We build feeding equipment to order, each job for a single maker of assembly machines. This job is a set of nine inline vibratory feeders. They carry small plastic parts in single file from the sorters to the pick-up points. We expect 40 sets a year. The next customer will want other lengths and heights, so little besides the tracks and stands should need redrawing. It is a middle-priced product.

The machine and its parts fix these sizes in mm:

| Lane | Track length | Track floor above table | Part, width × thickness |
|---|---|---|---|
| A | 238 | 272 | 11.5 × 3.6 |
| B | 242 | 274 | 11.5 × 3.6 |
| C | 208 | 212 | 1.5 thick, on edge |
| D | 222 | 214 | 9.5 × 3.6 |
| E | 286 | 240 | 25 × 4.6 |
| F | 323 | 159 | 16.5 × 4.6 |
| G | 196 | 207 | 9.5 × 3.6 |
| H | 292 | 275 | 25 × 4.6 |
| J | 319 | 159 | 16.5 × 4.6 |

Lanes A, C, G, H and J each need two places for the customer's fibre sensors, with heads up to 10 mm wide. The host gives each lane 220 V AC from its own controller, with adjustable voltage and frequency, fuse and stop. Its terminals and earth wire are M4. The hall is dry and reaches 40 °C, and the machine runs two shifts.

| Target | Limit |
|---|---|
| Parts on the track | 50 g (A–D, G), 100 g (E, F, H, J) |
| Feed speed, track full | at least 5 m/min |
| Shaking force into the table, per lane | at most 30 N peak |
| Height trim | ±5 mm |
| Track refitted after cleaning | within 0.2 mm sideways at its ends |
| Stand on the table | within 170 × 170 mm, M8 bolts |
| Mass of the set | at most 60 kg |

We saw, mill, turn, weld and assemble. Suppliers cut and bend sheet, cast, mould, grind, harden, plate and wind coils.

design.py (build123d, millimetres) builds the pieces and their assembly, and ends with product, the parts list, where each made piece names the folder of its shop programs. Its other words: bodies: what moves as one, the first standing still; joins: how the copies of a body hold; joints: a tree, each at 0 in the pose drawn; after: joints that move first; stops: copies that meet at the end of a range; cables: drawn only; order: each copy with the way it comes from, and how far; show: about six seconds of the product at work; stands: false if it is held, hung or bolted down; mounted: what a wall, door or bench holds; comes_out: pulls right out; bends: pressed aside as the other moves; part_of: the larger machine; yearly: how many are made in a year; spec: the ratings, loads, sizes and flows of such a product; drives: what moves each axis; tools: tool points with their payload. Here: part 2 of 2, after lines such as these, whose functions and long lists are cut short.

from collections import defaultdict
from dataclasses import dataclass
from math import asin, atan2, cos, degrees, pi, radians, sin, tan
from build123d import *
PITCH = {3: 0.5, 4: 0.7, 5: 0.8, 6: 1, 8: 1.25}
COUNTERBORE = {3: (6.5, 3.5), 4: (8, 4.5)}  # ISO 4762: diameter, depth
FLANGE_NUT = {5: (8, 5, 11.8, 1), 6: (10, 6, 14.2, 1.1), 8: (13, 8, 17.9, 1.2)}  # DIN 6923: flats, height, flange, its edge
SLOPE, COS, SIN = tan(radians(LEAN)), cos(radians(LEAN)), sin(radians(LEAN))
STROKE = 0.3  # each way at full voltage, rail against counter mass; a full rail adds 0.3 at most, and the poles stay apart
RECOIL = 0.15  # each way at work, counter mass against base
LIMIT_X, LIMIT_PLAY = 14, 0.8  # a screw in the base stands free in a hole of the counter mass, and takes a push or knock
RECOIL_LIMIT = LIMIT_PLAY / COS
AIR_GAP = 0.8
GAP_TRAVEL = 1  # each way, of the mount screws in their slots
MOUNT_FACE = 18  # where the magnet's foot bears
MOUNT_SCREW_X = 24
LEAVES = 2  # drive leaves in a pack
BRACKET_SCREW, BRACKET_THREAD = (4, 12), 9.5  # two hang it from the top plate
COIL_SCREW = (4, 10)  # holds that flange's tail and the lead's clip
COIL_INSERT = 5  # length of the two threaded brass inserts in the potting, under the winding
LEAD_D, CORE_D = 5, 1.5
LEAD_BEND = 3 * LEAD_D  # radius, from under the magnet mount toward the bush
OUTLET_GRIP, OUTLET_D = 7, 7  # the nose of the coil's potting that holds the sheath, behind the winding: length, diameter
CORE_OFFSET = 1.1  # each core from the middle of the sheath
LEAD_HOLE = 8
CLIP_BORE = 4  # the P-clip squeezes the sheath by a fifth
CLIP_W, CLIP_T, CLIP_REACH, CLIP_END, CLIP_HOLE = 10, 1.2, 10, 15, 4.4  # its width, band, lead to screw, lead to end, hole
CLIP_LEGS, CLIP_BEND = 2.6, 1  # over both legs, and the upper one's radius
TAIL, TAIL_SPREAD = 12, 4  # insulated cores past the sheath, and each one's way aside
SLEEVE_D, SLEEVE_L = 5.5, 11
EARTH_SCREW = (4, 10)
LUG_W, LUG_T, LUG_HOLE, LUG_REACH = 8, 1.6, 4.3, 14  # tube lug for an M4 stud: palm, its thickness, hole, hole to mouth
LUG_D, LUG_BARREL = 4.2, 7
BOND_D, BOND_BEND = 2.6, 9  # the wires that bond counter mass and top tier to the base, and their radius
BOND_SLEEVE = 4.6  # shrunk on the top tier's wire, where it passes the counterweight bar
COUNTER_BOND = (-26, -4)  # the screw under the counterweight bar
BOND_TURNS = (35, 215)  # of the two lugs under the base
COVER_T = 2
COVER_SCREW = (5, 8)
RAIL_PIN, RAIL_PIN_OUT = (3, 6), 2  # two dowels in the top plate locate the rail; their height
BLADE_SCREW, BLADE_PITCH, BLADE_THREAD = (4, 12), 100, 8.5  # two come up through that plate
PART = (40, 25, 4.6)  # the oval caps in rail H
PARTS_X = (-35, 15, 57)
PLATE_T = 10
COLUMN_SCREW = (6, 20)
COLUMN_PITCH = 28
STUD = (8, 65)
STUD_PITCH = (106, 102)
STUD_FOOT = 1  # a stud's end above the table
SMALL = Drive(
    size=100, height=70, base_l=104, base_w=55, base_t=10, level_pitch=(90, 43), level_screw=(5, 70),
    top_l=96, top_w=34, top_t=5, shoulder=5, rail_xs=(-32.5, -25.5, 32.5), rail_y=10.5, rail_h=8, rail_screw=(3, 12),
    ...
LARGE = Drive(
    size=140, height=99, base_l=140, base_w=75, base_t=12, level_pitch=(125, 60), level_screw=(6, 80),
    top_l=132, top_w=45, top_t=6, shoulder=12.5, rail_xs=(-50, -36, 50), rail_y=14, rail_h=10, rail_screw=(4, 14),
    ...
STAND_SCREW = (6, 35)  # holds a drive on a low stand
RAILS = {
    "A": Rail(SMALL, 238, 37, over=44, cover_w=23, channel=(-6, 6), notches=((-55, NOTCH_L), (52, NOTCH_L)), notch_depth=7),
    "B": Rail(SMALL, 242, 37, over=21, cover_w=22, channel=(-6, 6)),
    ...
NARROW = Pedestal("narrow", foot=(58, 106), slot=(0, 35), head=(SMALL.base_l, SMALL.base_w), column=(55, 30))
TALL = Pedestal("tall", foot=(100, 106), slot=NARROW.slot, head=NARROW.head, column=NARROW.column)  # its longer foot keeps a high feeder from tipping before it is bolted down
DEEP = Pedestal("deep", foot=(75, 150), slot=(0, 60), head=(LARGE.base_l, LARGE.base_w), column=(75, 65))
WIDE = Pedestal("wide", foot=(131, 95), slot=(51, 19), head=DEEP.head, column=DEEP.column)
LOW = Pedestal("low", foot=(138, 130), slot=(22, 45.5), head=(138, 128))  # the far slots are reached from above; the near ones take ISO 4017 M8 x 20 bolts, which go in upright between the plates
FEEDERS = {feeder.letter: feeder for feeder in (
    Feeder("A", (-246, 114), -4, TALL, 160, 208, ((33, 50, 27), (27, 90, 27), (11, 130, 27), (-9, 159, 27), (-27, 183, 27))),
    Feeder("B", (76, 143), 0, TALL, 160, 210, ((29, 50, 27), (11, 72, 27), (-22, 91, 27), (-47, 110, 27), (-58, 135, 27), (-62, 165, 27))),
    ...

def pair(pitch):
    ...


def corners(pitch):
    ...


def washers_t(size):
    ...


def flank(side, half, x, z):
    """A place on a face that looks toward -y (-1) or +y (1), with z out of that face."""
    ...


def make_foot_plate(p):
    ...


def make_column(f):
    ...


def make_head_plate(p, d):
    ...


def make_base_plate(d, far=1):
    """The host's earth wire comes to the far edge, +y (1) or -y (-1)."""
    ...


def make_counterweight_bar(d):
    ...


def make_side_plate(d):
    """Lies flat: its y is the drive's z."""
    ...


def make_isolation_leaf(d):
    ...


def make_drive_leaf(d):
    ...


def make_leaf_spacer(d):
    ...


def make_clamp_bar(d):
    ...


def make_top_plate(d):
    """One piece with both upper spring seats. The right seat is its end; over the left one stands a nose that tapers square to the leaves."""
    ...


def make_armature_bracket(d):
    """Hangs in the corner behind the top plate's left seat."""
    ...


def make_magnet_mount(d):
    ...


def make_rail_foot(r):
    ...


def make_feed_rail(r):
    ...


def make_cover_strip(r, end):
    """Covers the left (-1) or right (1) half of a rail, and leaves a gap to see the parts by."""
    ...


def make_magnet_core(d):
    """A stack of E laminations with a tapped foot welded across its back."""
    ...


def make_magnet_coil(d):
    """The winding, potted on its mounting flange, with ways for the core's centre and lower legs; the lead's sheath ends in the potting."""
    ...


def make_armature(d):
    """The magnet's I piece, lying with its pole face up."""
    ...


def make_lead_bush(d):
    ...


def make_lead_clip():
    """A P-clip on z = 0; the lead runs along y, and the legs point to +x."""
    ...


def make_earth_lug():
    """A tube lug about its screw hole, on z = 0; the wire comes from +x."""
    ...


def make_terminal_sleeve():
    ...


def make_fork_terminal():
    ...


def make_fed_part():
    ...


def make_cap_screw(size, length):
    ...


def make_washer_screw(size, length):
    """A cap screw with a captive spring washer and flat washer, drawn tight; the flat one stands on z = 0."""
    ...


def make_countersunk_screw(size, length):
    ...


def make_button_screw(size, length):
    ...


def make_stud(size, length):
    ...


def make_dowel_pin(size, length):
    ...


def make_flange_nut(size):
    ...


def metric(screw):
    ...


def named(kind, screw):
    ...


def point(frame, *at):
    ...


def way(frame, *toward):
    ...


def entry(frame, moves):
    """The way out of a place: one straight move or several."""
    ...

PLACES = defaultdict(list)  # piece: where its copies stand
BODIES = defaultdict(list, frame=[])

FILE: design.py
class Fitter:
    """Puts one feeder together piece by piece, and keeps the steps and the copies' names."""

    def __init__(self, feeder):
        self.f, self.d, self.frame = feeder, feeder.drive, feeder.frame
        self.counter, self.magnet, self.rail = (f"{body} {feeder.letter}" for body in ("counter mass", "magnet", "rail"))
        self.copies, self.joins, self.bends, self.steps = defaultdict(list), [], [], []
        self.aside("pedestal", self.fit_pedestal, (0, 0, 50))
        self.aside("drive", self.fit_drive, (0, 0, 50))
        self.nuts(self.d.level_screw[0], feeder.head_z - PLATE_T, self.d.level_pitch, flange_up=True, travel=14)
        self.fit_rail()
        self.fit_terminals()

    def put(self, piece, body, places, *moves):
        """Copies of a piece, each of which would leave by those moves in its own frame."""
        names, steps = [], []
        for place in places:
            PLACES[piece].append(place)
            names.append(f"{piece}-{len(PLACES[piece])}")
            how = entry(place, moves or [(0, 0, 30)])
            if not steps or steps[-1] != {**steps[-1], **how}:
                steps.append({"put": [], **how})
            steps[-1]["put"].append(names[-1])
        self.steps += steps
        self.copies[piece] += names
        BODIES[body] += names
        return names

    def sized(self, piece, *how):
        return self.put(f"{piece} {self.d.size}", *how)

    def copy(self, piece, k=0):
        return self.copies[f"{piece} {self.d.size}"][k]

    def screw(self, kind, screw, body, places):
        return self.put(named(kind, screw), body, places, (0, 0, screw[1] + 1))

    def dowels(self, pin, host, body, places):
        self.joins += [[name, host, "press"] for name in self.put(f"Dowel pin {pin[0]}x{pin[1]}", body, places, (0, 0, pin[1]))]

    def aside(self, name, fit, *moves):
        """Builds a group on the bench, then brings it in."""
        before, self.steps, name = self.steps, [], f"{name} {self.f.letter}"
        fit()
        self.steps = before + [{"group": name, "steps": self.steps}, {"put": ["@" + name], **entry(self.frame, moves)}]

    def as_one(self):
        """The last two pieces are one bought unit."""
        last = self.steps.pop()
        self.steps[-1]["put"] += last["put"]

    def nuts(self, size, z, pitch, flange_up=False, travel=30):
        """A negative travel runs them on flange last."""
        self.put(f"Flange nut M{size}", "frame", [self.f.floor * Pos(x, y, z) * Rot(180 * flange_up, 0, 0) for x, y in corners(pitch)], (0, 0, travel))

    def fit_pedestal(self):
        f, p = self.f, self.f.pedestal
        under = f.head_z - PLATE_T
        self.foot, = self.put(f"Foot plate {p.name}", "frame", [f.floor])
        if p.column:
            self.put(f"Column {p.column[0]}x{f.column_h}", "frame", [f.floor * Pos(0, 0, PLATE_T)])
            self.screw("Countersunk screw", COLUMN_SCREW, "frame", [f.floor * Pos(x, 0) * Rot(180, 0, 0) for x in pair(COLUMN_PITCH)])
            self.sized("Head plate", "frame", [f.floor * Pos(0, 0, under)])
            self.screw("Countersunk screw", COLUMN_SCREW, "frame", [f.floor * Pos(x, 0, f.head_z) for x in pair(COLUMN_PITCH)])
        else:
            self.screw("Stand stud", STUD, "frame", [f.floor * Pos(x, y, STUD_FOOT + STUD[1]) for x, y in corners(STUD_PITCH)])
            self.nuts(STUD[0], PLATE_T, STUD_PITCH, travel=STUD[1])
            self.nuts(STUD[0], under, STUD_PITCH, flange_up=True, travel=-STUD[1])
            self.put(f"Head plate {p.name}", "frame", [f.floor * Pos(0, 0, under)])
            self.nuts(STUD[0], f.head_z, STUD_PITCH)

    def on_seat(self, end, z, out, across_by=(0,)):
        return [self.frame * Location(self.d.seat(end, z)) * Pos(x, 0, out) for x in across_by]

    def layer(self, piece, body, end, z, out):
        """A layer of a spring pack, so far out from its seat."""
        return self.sized(piece, body, self.on_seat(end, z, out))[0]

    def clamp(self, end, z, out, bolt, body):
        bar = self.layer("Clamp bar", body, end, z, out)
        self.screw("Spring bolt", bolt, body, self.on_seat(end, z, out + self.d.clamp_t, pair(self.d.bolt_pitch)))
        return bar

    def fit_drive(self):
        f, d, frame = self.f, self.d, self.frame
        self.base, = self.put(f"Base plate {d.size}" + " reversed" * (f.facing < 0), "frame", [frame])
        self.screw("Earth screw", EARTH_SCREW, "frame", [frame * flank(f.facing, d.base_w / 2, d.earth_x, d.lower_z)])
        self.fit_isolation_leaf(1)
        self.fit_levelling()
        self.aside("counter mass", self.fit_counter_mass, (0, 0, 50))  # each tier stands on gauge blocks until its leaves are clamped
        self.fit_isolation_leaf(-1)
        first = self.layer("Drive leaf", self.rail, 1, d.bar_z, d.shim_t)
        self.layer("Leaf spacer", self.rail, 1, d.upper_z, 0)
        self.aside("top", self.fit_top, (0, 0, 50))
        self.fit_pack(1, first)
        self.fit_top_bond()
        self.layer("Leaf spacer", self.rail, -1, d.upper_z, 0)
        self.fit_pack(-1, self.layer("Drive leaf", self.rail, -1, d.bar_z, d.shim_t))
        self.fit_underside()

    def fit_isolation_leaf(self, end):
        d = self.d
        leaf = self.layer("Isolation leaf", self.counter, end, d.lower_z, 0)
        self.bends += [[leaf, self.clamp(end, d.lower_z, d.shim_t, d.base_bolt, "frame")], [leaf, self.base]]

    def fit_counter_mass(self):
        d = self.d
        self.sized("Counterweight bar", self.counter, [self.frame])
        self.fit_magnet()
        self.aside("far side", self.fit_bush, (0, 30, 0))
        self.screw_side(1)
        self.side_plate(-1)
        self.screw_side(-1)

    def fit_pack(self, end, first):
        """Spacers, the further leaves and the clamps go on dry over the first drive leaf."""
        d, leaves = self.d, [first]
        step = d.shim_t + d.leaf_t
        for k in range(1, LEAVES):
            spacer = self.layer("Leaf spacer", self.counter, end, d.bar_z, k * step)
            self.layer("Leaf spacer", self.rail, end, d.upper_z, k * step)
            leaves.append(self.layer("Drive leaf", self.rail, end, d.bar_z, k * step + d.shim_t))
            self.bends += [[leaf, spacer] for leaf in leaves[-2:]]
        self.clamp(end, d.bar_z, LEAVES * step, d.pack_bolt, self.counter)
        self.clamp(end, d.upper_z, LEAVES * step, d.pack_bolt, self.rail)

    def below(self, at, z, turn=0):
        return self.frame * Pos(*at, z) * Rot(0, 0, turn) * Rot(180, 0, 0)

    def lug(self, body, place, move=(0, 0, 40)):
        self.put("Earth lug", body, [place], move)
        self.screw("Earth screw", EARTH_SCREW, body, [place * Pos(0, 0, LUG_T)])
        return body, place

    def fit_underside(self):
        """The limit screw and the counter mass's bonding wire go in from below."""
        d = self.d
        self.limit_screw, = self.screw("Limit screw", d.limit_screw, "frame", [self.below((LIMIT_X, 0), -d.base_t)])
        self.counter_bond = (self.lug(self.counter, self.below(COUNTER_BOND, d.bar_z - d.base_t / 2)),
                             self.lug("frame", self.below(d.bond_holes[0], -d.base_t, BOND_TURNS[0])))

    def fit_top_bond(self):
        """The top tier's lug is pushed up through base and counterweight bar, and is screwed on from the left."""
        d = self.d
        place = self.frame * Location(Plane((d.leg_x, *d.top_bond), x_dir=(0, 0, -1), z_dir=(-1, 0, 0)))
        self.top_bond = (self.lug(self.rail, place, (d.height, 0, 0)), self.lug("frame", self.below(d.bond_holes[1], -d.base_t, BOND_TURNS[1])))

    def fit_top(self):
        d, frame = self.d, self.frame
        self.sized("Armature bracket", self.rail, [frame])
        self.sized("Armature", self.rail, [frame * Location(Plane.YZ.offset(d.bracket_x)) * Pos(0, d.axis_z)])
        self.screw("Cap screw", d.armature_screw, self.rail, [frame * Pos(d.leg_x, y, d.axis_z) * Rot(0, -90, 0) for y in pair(d.armature_pitch)])
        plate, = self.sized("Top plate", self.rail, [frame])
        self.screw("Countersunk screw", BRACKET_SCREW, self.rail, [frame * Pos(x, y, d.top_z) for x, y in d.bracket_holes])
        self.dowels(RAIL_PIN, plate, self.rail, [frame * Pos(x, y, d.top_z + RAIL_PIN_OUT - RAIL_PIN[1]) for x, y in d.rail_pins])

    def fit_levelling(self):
        """A jam nut under the base locks each screw; on a column a second nut stands on the head plate."""
        f, d = self.f, self.d
        level = d.level_screw if f.pedestal.column else STAND_SCREW
        self.screw("Levelling screw", level, "frame", [self.frame * Pos(x, y) for x, y in corners(d.level_pitch)])
        self.nuts(level[0], f.base_z - d.base_t, d.level_pitch, flange_up=True, travel=level[1])
        if f.pedestal.column:
            self.nuts(level[0], f.head_z, d.level_pitch, travel=-30)

    def side_plate(self, side):
        d = self.d
        place = self.frame * Pos(0, side * (d.top_w + d.side_t) / 2 + d.side_t / 2) * Location(Plane.XZ)
        return self.sized("Side plate", self.counter, [place], (0, 0, -30 * side))[0]

    def fit_bush(self):
        d, plate = self.d, self.side_plate(1)
        bush, = self.sized("Lead bush", self.counter, [self.frame * flank(1, d.top_w / 2, d.lead_x, d.lead_z) * Rot(180, 0, 0)])
        self.joins.append([bush, plate, "press"])

    def screw_side(self, side):
        d = self.d
        for kind, screw, body, holes in (("Cap screw", d.side_screw, self.counter, d.side_holes), ("Washer screw", d.mount_screw, self.magnet, d.mount_holes)):
            self.screw(kind, screw, body, [self.frame * flank(side, d.top_w / 2 + d.side_t, x, z) for x, z in holes])

    def fit_magnet(self):
        """Coil, lead and clip are fast to the counterweight bar; only the core and its mount move as the gap is set."""
        d, frame = self.d, self.frame
        back = frame * Location(Plane.YZ.offset(d.mount_back))
        self.sized("Magnet coil", self.counter, [frame])
        self.sized("Magnet core", self.magnet, [frame])
        self.as_one()
        self.put("Lead clip", self.counter, [frame * Pos(*d.clip_at, d.sole_z) * Rot(0, 0, d.clip_turn) * Pos(-CLIP_REACH, 0)], (-30, 0, 0))
        self.screw("Button screw", COIL_SCREW, self.counter, [frame * Pos(*d.clip_at, d.sole_z + CLIP_LEGS)])
        self.screw("Cap screw", d.coil_bolt, self.counter, [self.below(at, d.bar_z - d.base_t / 2) for at in d.coil_holes])
        self.sized("Magnet mount", self.magnet, [frame])
        self.screw("Cap screw", d.foot_screw, self.magnet, [back * Pos(y, d.axis_z, -COUNTERBORE[d.foot_screw[0]][1]) for y in pair(d.foot_pitch)])

    def fit_blade(self):
        f, r, frame = self.f, self.f.rail, self.f.rail_frame
        self.track, = self.put(f"Feed rail {f.letter}", self.rail, [frame * r.stance])
        self.put(f"Rail foot {f.letter}", self.rail, [frame], (0, 0, -30))
        self.screw("Countersunk screw", BLADE_SCREW, self.rail, [frame * Pos(x, y) * Rot(180, 0, 0) for x, y in r.blade_holes])

    def fit_rail(self):
        f, r, frame = self.f, self.f.rail, self.f.rail_frame
        if r.on_edge:
            self.aside("rail", self.fit_blade, (0, 0, 30))
        else:
            self.track, = self.put(f"Feed rail {f.letter}", self.rail, [frame])
        self.screw("Cap screw", r.screw, self.rail, [frame * Pos(x, y, r.screw_z) for x, y in r.mount_holes])
        face = frame * r.stance * Pos(0, 0, r.height)
        for end, half in ((-1, "left"), (1, "right")):
            self.put(f"Cover strip {f.letter} {half}", self.rail, [face], (0, 30, 0) if r.on_edge else (0, 0, 30))
            self.screw("Cap screw", COVER_SCREW, self.rail, [face * Pos(x, y, COVER_T) for x, y in r.cover_holes if end * x > 0])

    def fit_terminals(self):
        end, aim = map(Vector, self.f.lead[-2:])
        ahead = (aim - end).normalized()
        self.sheath_end = self.frame * Location(Plane(end, x_dir=ahead.cross(Vector(0, 0, 1)), z_dir=ahead))
        for x in pair(2 * TAIL_SPREAD):
            self.put("Fork terminal", "frame", [self.sheath_end * Pos(x, 0, TAIL)], (0, 0, 2))
            self.put("Terminal sleeve", "frame", [self.sheath_end * Pos(x, 0, TAIL)], (0, 0, 2))
            self.as_one()

    def spot(self, body, at, toward, place=None):
        return [body, point(place or self.frame, *at), way(place or self.frame, *toward)]

    def lead(self, offset=0):
        """The sheath runs unbroken from the coil's potting, under the mount, through the clip and round one bend, and climbs to the bush."""
        d, ahead, aside = self.d, Vector(1, 0, 0), Vector(0, 1, 0)
        start, bush = Vector(d.lead_x - LEAD_BEND, *d.outlet), Vector(d.lead_x, d.top_w / 2, d.lead_z)
        climb = bush - start - (ahead + aside) * LEAD_BEND
        steepest = 2 * atan2(climb.Z, climb.Y)
        inside = [*((Vector(x, *d.outlet), ahead) for x in (d.coil_end, d.coil_end + OUTLET_GRIP)),
                  *((start + (ahead * sin(turn) + aside * (1 - cos(turn))) * LEAD_BEND, ahead * cos(turn) + aside * sin(turn)) for turn in (0, pi / 4, pi / 2)),
                  (bush - climb / 2, Vector(0, cos(steepest), sin(steepest))), (bush, aside)]
        route = [Vector(d.lead_x, d.top_w / 2 + d.side_t, d.lead_z), *map(Vector, self.f.lead)]
        places = [*((self.counter, *place) for place in inside), (self.counter, route[0], aside),
                  *(("frame", b, (b - a).normalized() + (c - b).normalized()) for a, b, c in zip(route, route[1:-2], route[2:])),
                  ("frame", route[-2], route[-1] - route[-2])]
        return [self.spot(body, at + toward.cross(Vector(0, 0, 1)).normalized() * offset, toward) for body, at, toward in places]

    def core(self, side):
        """One of the two in the sheath, from the coil to its terminal."""
        return self.lead(side * CORE_OFFSET) + [self.spot("frame", (side * TAIL_SPREAD, 0, z), (0, 0, 1), self.sheath_end) for z in (TAIL, TAIL + SLEEVE_L / 2)]

    def bond(self, drop, upper, lower):
        """A bonding wire, from a tier's lug down through the base's opening to a lug under the base."""
        d, barrel = self.d, (LUG_REACH - LUG_BARREL, LUG_REACH)
        bend = [self.spot(self.counter, (*drop, d.bar_z - d.base_t / 2 - LUG_D / 2 - BOND_BEND), (0, 0, -1))] * (upper[0] == self.counter)
        return [*(self.spot(upper[0], (x, 0, LUG_D / 2), (1, 0, 0), upper[1]) for x in barrel), *bend,
                self.spot("frame", (*drop, BOND_BEND - LUG_D / 2 - d.base_t), (0, 0, -1)),
                *(self.spot(lower[0], (x, 0, LUG_D / 2), (-1, 0, 0), lower[1]) for x in barrel[::-1])]

    def cables(self):
        return [{"d": LEAD_D, "finish": "black rubber", "through": self.lead()},
                *({"d": CORE_D, "finish": "black rubber", "through": self.core(side)} for side in (-1, 1)),
                *({"d": BOND_D, "finish": "green plastic", "through": self.bond(drop, *lugs)} for drop, lugs in zip(self.d.drops, (self.counter_bond, self.top_bond))),
                {"d": BOND_SLEEVE, "finish": "black plastic", "through": self.bond(self.d.drops[1], *self.top_bond)[1:3]}]  # from the upper lug's mouth to the base's opening

    def joints(self):
        d, frame, letter = self.d, self.frame, self.f.letter
        throw = way(frame, -COS, 0, SIN)
        return [
            {"name": f"recoil {letter}", "type": "slide", "on": "frame", "moves": self.counter, "at": point(self.on_seat(-1, (d.lower_z + d.bar_z) / 2, d.shim_t / 2)[0], 0, 0, 0),
             "axis": throw, "range": [-RECOIL_LIMIT, RECOIL_LIMIT]},
            {"name": f"stroke {letter}", "type": "slide", "on": self.counter, "moves": self.rail, "at": point(self.on_seat(-1, (d.bar_z + d.upper_z) / 2, d.shim_t + d.leaf_t / 2)[0], 0, 0, 0),
             "axis": throw, "range": [-STROKE, STROKE]},
            {"name": f"air gap {letter}", "type": "slide", "on": self.counter, "moves": self.magnet, "at": point(frame, MOUNT_SCREW_X, 0, d.axis_z),
             "axis": way(frame, 1, 0, 0), "range": [-AIR_GAP, GAP_TRAVEL], "holds_by": [self.copy("Magnet mount"), self.copy("Side plate")]}]

    def stops(self):
        joint = f"air gap {self.f.letter}"
        return [{"joint": joint, "at": -AIR_GAP, "between": [self.copy("Magnet core"), self.copy("Armature")]},
                {"joint": joint, "at": GAP_TRAVEL, "between": [self.copies[named("Washer screw", self.d.mount_screw)][0], self.copy("Side plate")]},
                *({"joint": f"recoil {self.f.letter}", "at": at, "between": [self.copy("Counterweight bar"), self.limit_screw]} for at in pair(2 * RECOIL_LIMIT))]


FITTED = {letter: Fitter(feeder) for letter, feeder in FEEDERS.items()}
LOADED = FITTED["H"]
FED = [f"part {k + 1}" for k in range(len(PARTS_X))]
rail = LOADED.f.rail
RUN_OFF = PARTS_X[-1] + (rail.length + PART[0]) / 2  # until the last part has left the rail
for body, x in zip(FED, PARTS_X):
    LOADED.put("Fed part", body, [LOADED.f.rail_frame * Pos(x, sum(rail.channel) / 2, rail.floor)], (rail.length / 2 + PART[0] - x, 0, 0))


def copies(name, piece):
    return [place * piece for place in PLACES[name]]


# ---------------------------------------------------------------- parts list
STEEL, NICKEL = "mild steel S235", "#a59f8a nickel"
MADE = {
    "Foot plate": {"material": STEEL, "finish": NICKEL},
    "Column": {"material": STEEL, "finish": NICKEL},
    "Head plate": {"material": STEEL, "finish": NICKEL},
    "Base plate": {"material": STEEL, "finish": "chrome"},
    "Side plate": {"material": STEEL, "finish": "chrome"},
    "Top plate": {"material": "stainless steel 304", "finish": "stainless steel"},  # it leads no flux past the poles
    "Counterweight bar": {"material": STEEL, "finish": "zinc steel"},
    "Armature bracket": {"material": STEEL, "finish": "zinc steel"},
    "Magnet mount": {"material": STEEL, "finish": "zinc steel"},
    "Clamp bar": {"material": "steel C45", "finish": "blackened steel"},
    "Isolation leaf": {"material": "spring steel", "finish": "blackened steel", "flexible": True},
    "Drive leaf": {"material": "spring steel", "finish": "blackened steel", "flexible": True},
    "Leaf spacer": {"material": "stainless steel 304", "finish": "stainless steel"},
    "Feed rail": {"material": "stainless steel 304", "finish": "stainless steel"},
    "Rail foot": {"material": "aluminium 6061-T6", "finish": "polished aluminium"},
    "Cover strip": {"material": "stainless steel 304", "finish": "stainless steel"},
}
STANDARD = {  # the size follows in the piece's name
    "Cap screw": ("ISO4762", "stainless steel"), "Spring bolt": ("ISO4762", "blackened steel"),
    "Countersunk screw": ("ISO10642", "blackened steel"), "Limit screw": ("ISO10642", "blackened steel"),
    "Stand stud": ("ROD", "zinc steel"), "Dowel pin": ("ISO2338", "steel"), "Button screw": ("ISO7380", "stainless steel"),
}
TERMINAL = "insulated crimp fork terminal M4, blue"
BOUGHT = {
    "Lead clip": {"bought": f"nylon P-clip {CLIP_BORE} mm, {CLIP_W} wide, M{COIL_SCREW[0]}, black", "material": "PA6", "finish": "black plastic", "grams": 0.55, "flexible": True},
    "Earth lug": {"bought": "bare ring terminal 2.5 mm2, M4", "material": "copper", "finish": "tin", "grams": 1.2},
    "Fork terminal": {"bought": TERMINAL, "material": "copper", "finish": "tin", "grams": 0.8},
    "Terminal sleeve": {"bought": TERMINAL, "material": "PVC", "finish": "#1747b0 plastic", "grams": 0.2},
    "Fed part": {"bought": "oval plastic cap, the customer's part", "material": "PP", "finish": "black plastic", "grams": 2, "prop": True},
}
for size, grams in ((5, 2.1), (6, 3.6), (8, 7.6)):
    BOUGHT[f"Flange nut M{size}"] = {
        "bought": f"serrated flange nut M{size}, class 8, zinc plated, DIN 6923", "material": "steel, class 8", "finish": "zinc steel", "grams": grams,
        "threads": [{"male": False, "d": size, "pitch": PITCH[size], "from": [0, 0, 0], "to": [0, 0, FLANGE_NUT[size][1]]}]}
for screw, grams in ((SMALL.level_screw, 11), (LARGE.level_screw, 18), (STAND_SCREW, 10)):
    BOUGHT[named("Levelling screw", screw)] = {
        "bought": named("fully threaded socket cap screw", screw), "material": "stainless steel 304", "finish": "stainless steel", "grams": grams,
        "threads": [{"male": True, "d": screw[0], "pitch": PITCH[screw[0]], "from": [0, 0, 0], "to": [0, 0, -screw[1]]}]}
for kind, screw, grams in (("Earth screw", EARTH_SCREW, 2.1), ("Washer screw", SMALL.mount_screw, 2.3), ("Washer screw", LARGE.mount_screw, 4.3)):
    BOUGHT[named(kind, screw)] = {
        "bought": f"socket cap screw {metric(screw)} with captive spring and flat washer", "material": "stainless steel 304", "finish": "stainless steel", "grams": grams,
        "threads": [{"male": True, "d": screw[0], "pitch": PITCH[screw[0]], "from": [0, 0, 0], "to": [0, 0, washers_t(screw[0]) - screw[1]]}]}
for d in (SMALL, LARGE):
    magnet, size = f"feeder electromagnet E{d.core[0]} x {d.core[2]}, potted class F flange coil with sheathed lead, and armature, {d.turns} turns, 220 V AC {d.hertz // 2} Hz {d.amps} A", d.foot_screw[0]
    BOUGHT[f"Magnet core {d.size}"] = {
        "bought": magnet, "material": "electrical steel M400-50A", "finish": "steel", "grams": d.grams[0],
        "threads": [{"male": False, "d": size, "pitch": PITCH[size], "from": [MOUNT_FACE, y, d.axis_z], "to": [MOUNT_FACE - d.foot[0], y, d.axis_z]} for y in pair(d.foot_pitch)]}
    BOUGHT[f"Magnet coil {d.size}"] = {
        "bought": magnet, "material": "copper", "finish": "black plastic", "grams": d.grams[1],
        "threads": [{"male": False, "d": d.coil_bolt[0], "pitch": PITCH[d.coil_bolt[0]], "from": [x, y, d.bar_top], "to": [x, y, d.bar_top + COIL_INSERT]} for x, y in d.coil_holes]}
    BOUGHT[f"Armature {d.size}"] = {
        "bought": magnet, "material": "electrical steel M400-50A", "finish": "steel", "grams": d.grams[2],
        "threads": [{"male": False, "d": size, "pitch": PITCH[size], "from": [x, 0, 0], "to": [x, 0, d.armature_t]} for x in pair(d.armature_pitch)]}
    BOUGHT[f"Lead bush {d.size}"] = {"bought": f"rubber sleeve grommet {LEAD_HOLE} x {LEAD_D} x {d.side_t}", "material": "rubber CR", "finish": "black rubber", "grams": 0.4}


def listed(name):
    """A piece's line in the parts list."""
    kind, _, size = name.split(",")[0].rpartition(" ")
    if name in BOUGHT:
        return BOUGHT[name]
    if kind in STANDARD:
        return {"bought": f"{STANDARD[kind][0]} {size}", "finish": STANDARD[kind][1]}
    return {"folder": name.lower().replace(" ", "_"), **next(line for family, line in MADE.items() if name.startswith(family))}


THROWS, STEP = 12, 7.5
SHOW = [{"move": {**{f"stroke {letter}": swing * STROKE for letter in FITTED}, **{f"recoil {letter}": -swing * RECOIL for letter in FITTED},
                  **{f"flow of {body}": STEP * (throw + (swing > 0)) for body in FED}}, "seconds": 0.25}
        for throw in range(THROWS) for swing in (-1, 1)]

if __name__ == "__main__":
    assembly = Compound(children=[
        *copies("Foot plate deep", make_foot_plate(DEEP)),  # Foot plate deep
        *copies("Foot plate low", make_foot_plate(LOW)),  # Foot plate low
        *copies("Foot plate narrow", make_foot_plate(NARROW)),  # Foot plate narrow
        *copies("Foot plate tall", make_foot_plate(TALL)),  # Foot plate tall
        *copies("Foot plate wide", make_foot_plate(WIDE)),  # Foot plate wide
        *copies("Column 55x140", make_column(FEEDERS["A"])),  # Column 55x140
        *copies("Column 55x65", make_column(FEEDERS["C"])),  # Column 55x65
        *copies("Column 55x75", make_column(FEEDERS["G"])),  # Column 55x75
        *copies("Column 55x80", make_column(FEEDERS["D"])),  # Column 55x80
        *copies("Column 75x105", make_column(FEEDERS["H"])),  # Column 75x105
        *copies("Column 75x70", make_column(FEEDERS["E"])),  # Column 75x70
        *copies("Head plate 100", make_head_plate(NARROW, SMALL)),  # Head plate 100
        *copies("Head plate 140", make_head_plate(WIDE, LARGE)),  # Head plate 140
        *copies("Head plate low", make_head_plate(LOW, LARGE)),  # Head plate low
        *copies("Base plate 100", make_base_plate(SMALL)),  # Base plate 100
        *copies("Base plate 140", make_base_plate(LARGE)),  # Base plate 140
        *copies("Base plate 140 reversed", make_base_plate(LARGE, -1)),  # Base plate 140 reversed
        *copies("Side plate 100", make_side_plate(SMALL)),  # Side plate 100
        *copies("Side plate 140", make_side_plate(LARGE)),  # Side plate 140
        *copies("Top plate 100", make_top_plate(SMALL)),  # Top plate 100
        *copies("Top plate 140", make_top_plate(LARGE)),  # Top plate 140
        *copies("Counterweight bar 100", make_counterweight_bar(SMALL)),  # Counterweight bar 100
        *copies("Counterweight bar 140", make_counterweight_bar(LARGE)),  # Counterweight bar 140
        *copies("Armature bracket 100", make_armature_bracket(SMALL)),  # Armature bracket 100
        *copies("Armature bracket 140", make_armature_bracket(LARGE)),  # Armature bracket 140
        *copies("Magnet mount 100", make_magnet_mount(SMALL)),  # Magnet mount 100
        *copies("Magnet mount 140", make_magnet_mount(LARGE)),  # Magnet mount 140
        *copies("Clamp bar 100", make_clamp_bar(SMALL)),  # Clamp bar 100
        *copies("Clamp bar 140", make_clamp_bar(LARGE)),  # Clamp bar 140
        *copies("Isolation leaf 100", make_isolation_leaf(SMALL)),  # Isolation leaf 100
        *copies("Isolation leaf 140", make_isolation_leaf(LARGE)),  # Isolation leaf 140
        *copies("Drive leaf 100", make_drive_leaf(SMALL)),  # Drive leaf 100
        *copies("Drive leaf 140", make_drive_leaf(LARGE)),  # Drive leaf 140
        *copies("Leaf spacer 100", make_leaf_spacer(SMALL)),  # Leaf spacer 100
        *copies("Leaf spacer 140", make_leaf_spacer(LARGE)),  # Leaf spacer 140
        *copies("Feed rail A", make_feed_rail(RAILS["A"])),  # Feed rail A
        *copies("Feed rail B", make_feed_rail(RAILS["B"])),  # Feed rail B
        *copies("Feed rail C", make_feed_rail(RAILS["C"])),  # Feed rail C
        *copies("Feed rail D", make_feed_rail(RAILS["D"])),  # Feed rail D
        *copies("Feed rail E", make_feed_rail(RAILS["E"])),  # Feed rail E
        *copies("Feed rail F", make_feed_rail(RAILS["F"])),  # Feed rail F
        *copies("Feed rail G", make_feed_rail(RAILS["G"])),  # Feed rail G
        *copies("Feed rail H", make_feed_rail(RAILS["H"])),  # Feed rail H
        *copies("Feed rail J", make_feed_rail(RAILS["J"])),  # Feed rail J
        *copies("Rail foot C", make_rail_foot(RAILS["C"])),  # Rail foot C
        *copies("Cover strip A left", make_cover_strip(RAILS["A"], -1)),  # Cover strip A left
        *copies("Cover strip A right", make_cover_strip(RAILS["A"], 1)),  # Cover strip A right
        *copies("Cover strip B left", make_cover_strip(RAILS["B"], -1)),  # Cover strip B left
        *copies("Cover strip B right", make_cover_strip(RAILS["B"], 1)),  # Cover strip B right
        *copies("Cover strip C left", make_cover_strip(RAILS["C"], -1)),  # Cover strip C left
        *copies("Cover strip C right", make_cover_strip(RAILS["C"], 1)),  # Cover strip C right
        *copies("Cover strip D left", make_cover_strip(RAILS["D"], -1)),  # Cover strip D left
        *copies("Cover strip D right", make_cover_strip(RAILS["D"], 1)),  # Cover strip D right
        *copies("Cover strip E left", make_cover_strip(RAILS["E"], -1)),  # Cover strip E left
        *copies("Cover strip E right", make_cover_strip(RAILS["E"], 1)),  # Cover strip E right
        *copies("Cover strip F left", make_cover_strip(RAILS["F"], -1)),  # Cover strip F left
        *copies("Cover strip F right", make_cover_strip(RAILS["F"], 1)),  # Cover strip F right
        *copies("Cover strip G left", make_cover_strip(RAILS["G"], -1)),  # Cover strip G left
        *copies("Cover strip G right", make_cover_strip(RAILS["G"], 1)),  # Cover strip G right
        *copies("Cover strip H left", make_cover_strip(RAILS["H"], -1)),  # Cover strip H left
        *copies("Cover strip H right", make_cover_strip(RAILS["H"], 1)),  # Cover strip H right
        *copies("Cover strip J left", make_cover_strip(RAILS["J"], -1)),  # Cover strip J left
        *copies("Cover strip J right", make_cover_strip(RAILS["J"], 1)),  # Cover strip J right
        *copies("Armature 100", make_armature(SMALL)),  # Armature 100
        *copies("Armature 140", make_armature(LARGE)),  # Armature 140
        *copies("Earth lug", make_earth_lug()),  # Earth lug
        *copies("Fed part", make_fed_part()),  # Fed part
        *copies("Fork terminal", make_fork_terminal()),  # Fork terminal
        *copies("Lead bush 100", make_lead_bush(SMALL)),  # Lead bush 100
        *copies("Lead bush 140", make_lead_bush(LARGE)),  # Lead bush 140
        *copies("Lead clip", make_lead_clip()),  # Lead clip
        *copies("Magnet coil 100", make_magnet_coil(SMALL)),  # Magnet coil 100
        *copies("Magnet coil 140", make_magnet_coil(LARGE)),  # Magnet coil 140
        *copies("Magnet core 100", make_magnet_core(SMALL)),  # Magnet core 100
        *copies("Magnet core 140", make_magnet_core(LARGE)),  # Magnet core 140
        *copies("Terminal sleeve", make_terminal_sleeve()),  # Terminal sleeve
        *copies("Button screw M4x10, thread lock", make_button_screw(4, 10)),  # Button screw M4x10, thread lock
        *copies("Cap screw M3x10, thread lock", make_cap_screw(3, 10)),  # Cap screw M3x10, thread lock
        *copies("Cap screw M3x12, thread lock", make_cap_screw(3, 12)),  # Cap screw M3x12, thread lock
        *copies("Cap screw M3x14, thread lock", make_cap_screw(3, 14)),  # Cap screw M3x14, thread lock
        *copies("Cap screw M3x16, thread lock", make_cap_screw(3, 16)),  # Cap screw M3x16, thread lock
        *copies("Cap screw M4x10, thread lock", make_cap_screw(4, 10)),  # Cap screw M4x10, thread lock
        *copies("Cap screw M4x12, thread lock", make_cap_screw(4, 12)),  # Cap screw M4x12, thread lock
        *copies("Cap screw M4x14, thread lock", make_cap_screw(4, 14)),  # Cap screw M4x14, thread lock
        *copies("Cap screw M4x20, thread lock", make_cap_screw(4, 20)),  # Cap screw M4x20, thread lock
        *copies("Cap screw M5x16, thread lock", make_cap_screw(5, 16)),  # Cap screw M5x16, thread lock
        *copies("Cap screw M5x8, thread lock", make_cap_screw(5, 8)),  # Cap screw M5x8, thread lock
        *copies("Countersunk screw M4x12, thread lock", make_countersunk_screw(4, 12)),  # Countersunk screw M4x12, thread lock
        *copies("Countersunk screw M6x20, thread lock", make_countersunk_screw(6, 20)),  # Countersunk screw M6x20, thread lock
        *copies("Dowel pin 3x6", make_dowel_pin(3, 6)),  # Dowel pin 3x6
        *copies("Earth screw M4x10", make_washer_screw(4, 10)),  # Earth screw M4x10
        *copies("Flange nut M5", make_flange_nut(5)),  # Flange nut M5
        *copies("Flange nut M6", make_flange_nut(6)),  # Flange nut M6
        *copies("Flange nut M8", make_flange_nut(8)),  # Flange nut M8
        *copies("Levelling screw M5x70", make_cap_screw(5, 70)),  # Levelling screw M5x70
        *copies("Levelling screw M6x35", make_cap_screw(6, 35)),  # Levelling screw M6x35
        *copies("Levelling screw M6x80", make_cap_screw(6, 80)),  # Levelling screw M6x80
        *copies("Limit screw M6x25, thread lock", make_countersunk_screw(6, 25)),  # Limit screw M6x25, thread lock
        *copies("Limit screw M6x35, thread lock", make_countersunk_screw(6, 35)),  # Limit screw M6x35, thread lock
        *copies("Spring bolt M4x10, thread lock", make_cap_screw(4, 10)),  # Spring bolt M4x10, thread lock
        *copies("Spring bolt M4x12, thread lock", make_cap_screw(4, 12)),  # Spring bolt M4x12, thread lock
        *copies("Spring bolt M5x14, thread lock", make_cap_screw(5, 14)),  # Spring bolt M5x14, thread lock
        *copies("Spring bolt M5x16, thread lock", make_cap_screw(5, 16)),  # Spring bolt M5x16, thread lock
        *copies("Stand stud M8x65", make_stud(8, 65)),  # Stand stud M8x65
        *copies("Washer screw M4x12", make_washer_screw(4, 12)),  # Washer screw M4x12
        *copies("Washer screw M5x16", make_washer_screw(5, 16)),  # Washer screw M5x16
    ])

product = {
    "name": "Set of nine inline vibratory parts feeders",
    "yearly": 40,
    "pieces": {name: listed(name) for name in PLACES},
    "bodies": BODIES,
    "joins": [join for unit in FITTED.values() for join in unit.joins],
    "joints": [joint for unit in FITTED.values() for joint in unit.joints()] + [
        {"name": f"flow of {body}", "type": "slide", "on": LOADED.rail, "moves": body, "at": point(place, 0, 0, 0), "axis": way(place, -1, 0, 0),
         "range": [0, RUN_OFF], "comes_out": True, "after": {f"flow of {ahead}": RUN_OFF for ahead in FED[:k]}}
        for k, (body, place) in enumerate(zip(FED, PLACES["Fed part"]))],
    "bends": [bend for unit in FITTED.values() for bend in unit.bends],
    "stops": [stop for unit in FITTED.values() for stop in unit.stops()],
    # The coil is fast to the counter mass, the armature to the rail; the core, clamped at its setting, takes the pull to the side plates.
    # The magnet only pulls, and the leaves bring the rail back; rated is the mean of its pulses
    "drives": [{"joint": f"stroke {letter}", "by": [unit.copy("Magnet coil"), unit.copy("Armature")], "rated": unit.d.pull / 2, "peak": unit.d.pull,
                "speed": round(2 * pi * unit.d.hertz * STROKE)}
               for letter, unit in FITTED.items()],
    "tools": [{"on": unit.track, "at": point(unit.f.rail_frame * unit.f.rail.stance, 0, sum(unit.f.rail.channel) / 2, unit.f.rail.floor), "payload_kg": unit.d.payload}
              for unit in FITTED.values()],
    # Supply: one circuit a feeder, 220 V from a variable-frequency feeder controller in the host's cabinet; 0.05 A at about 70 Hz (100 drive) or 0.11 A at about 60 Hz (140 drive).
    # The magnet pulls at each half wave. The frequency is set to each feeder's rail and leaves, and the voltage sets the feed rate.
    # Magnet: the controller's output, two fork terminals, and a two-core lead, whose sheath runs through the bush and the clip into the coil's potting.
    # The controller holds switch and fuse, and the host's stop button cuts its supply.
    # Earth: the host's wire goes to a screw of its own in each base's far edge; one bonding wire leads on to the counter mass, another to the top tier.
    # There is no brake, encoder, sensor, fan or board.
    "cables": [cable for unit in FITTED.values() for cable in unit.cables()],
    "order": [step for unit in FITTED.values() for step in unit.steps],
    "show": SHOW,
    "stands": False,
    "mounted": [unit.foot for unit in FITTED.values()],
    "part_of": "assembly machine",
    "spec": {"grams": 51000, "volts": 220},
}
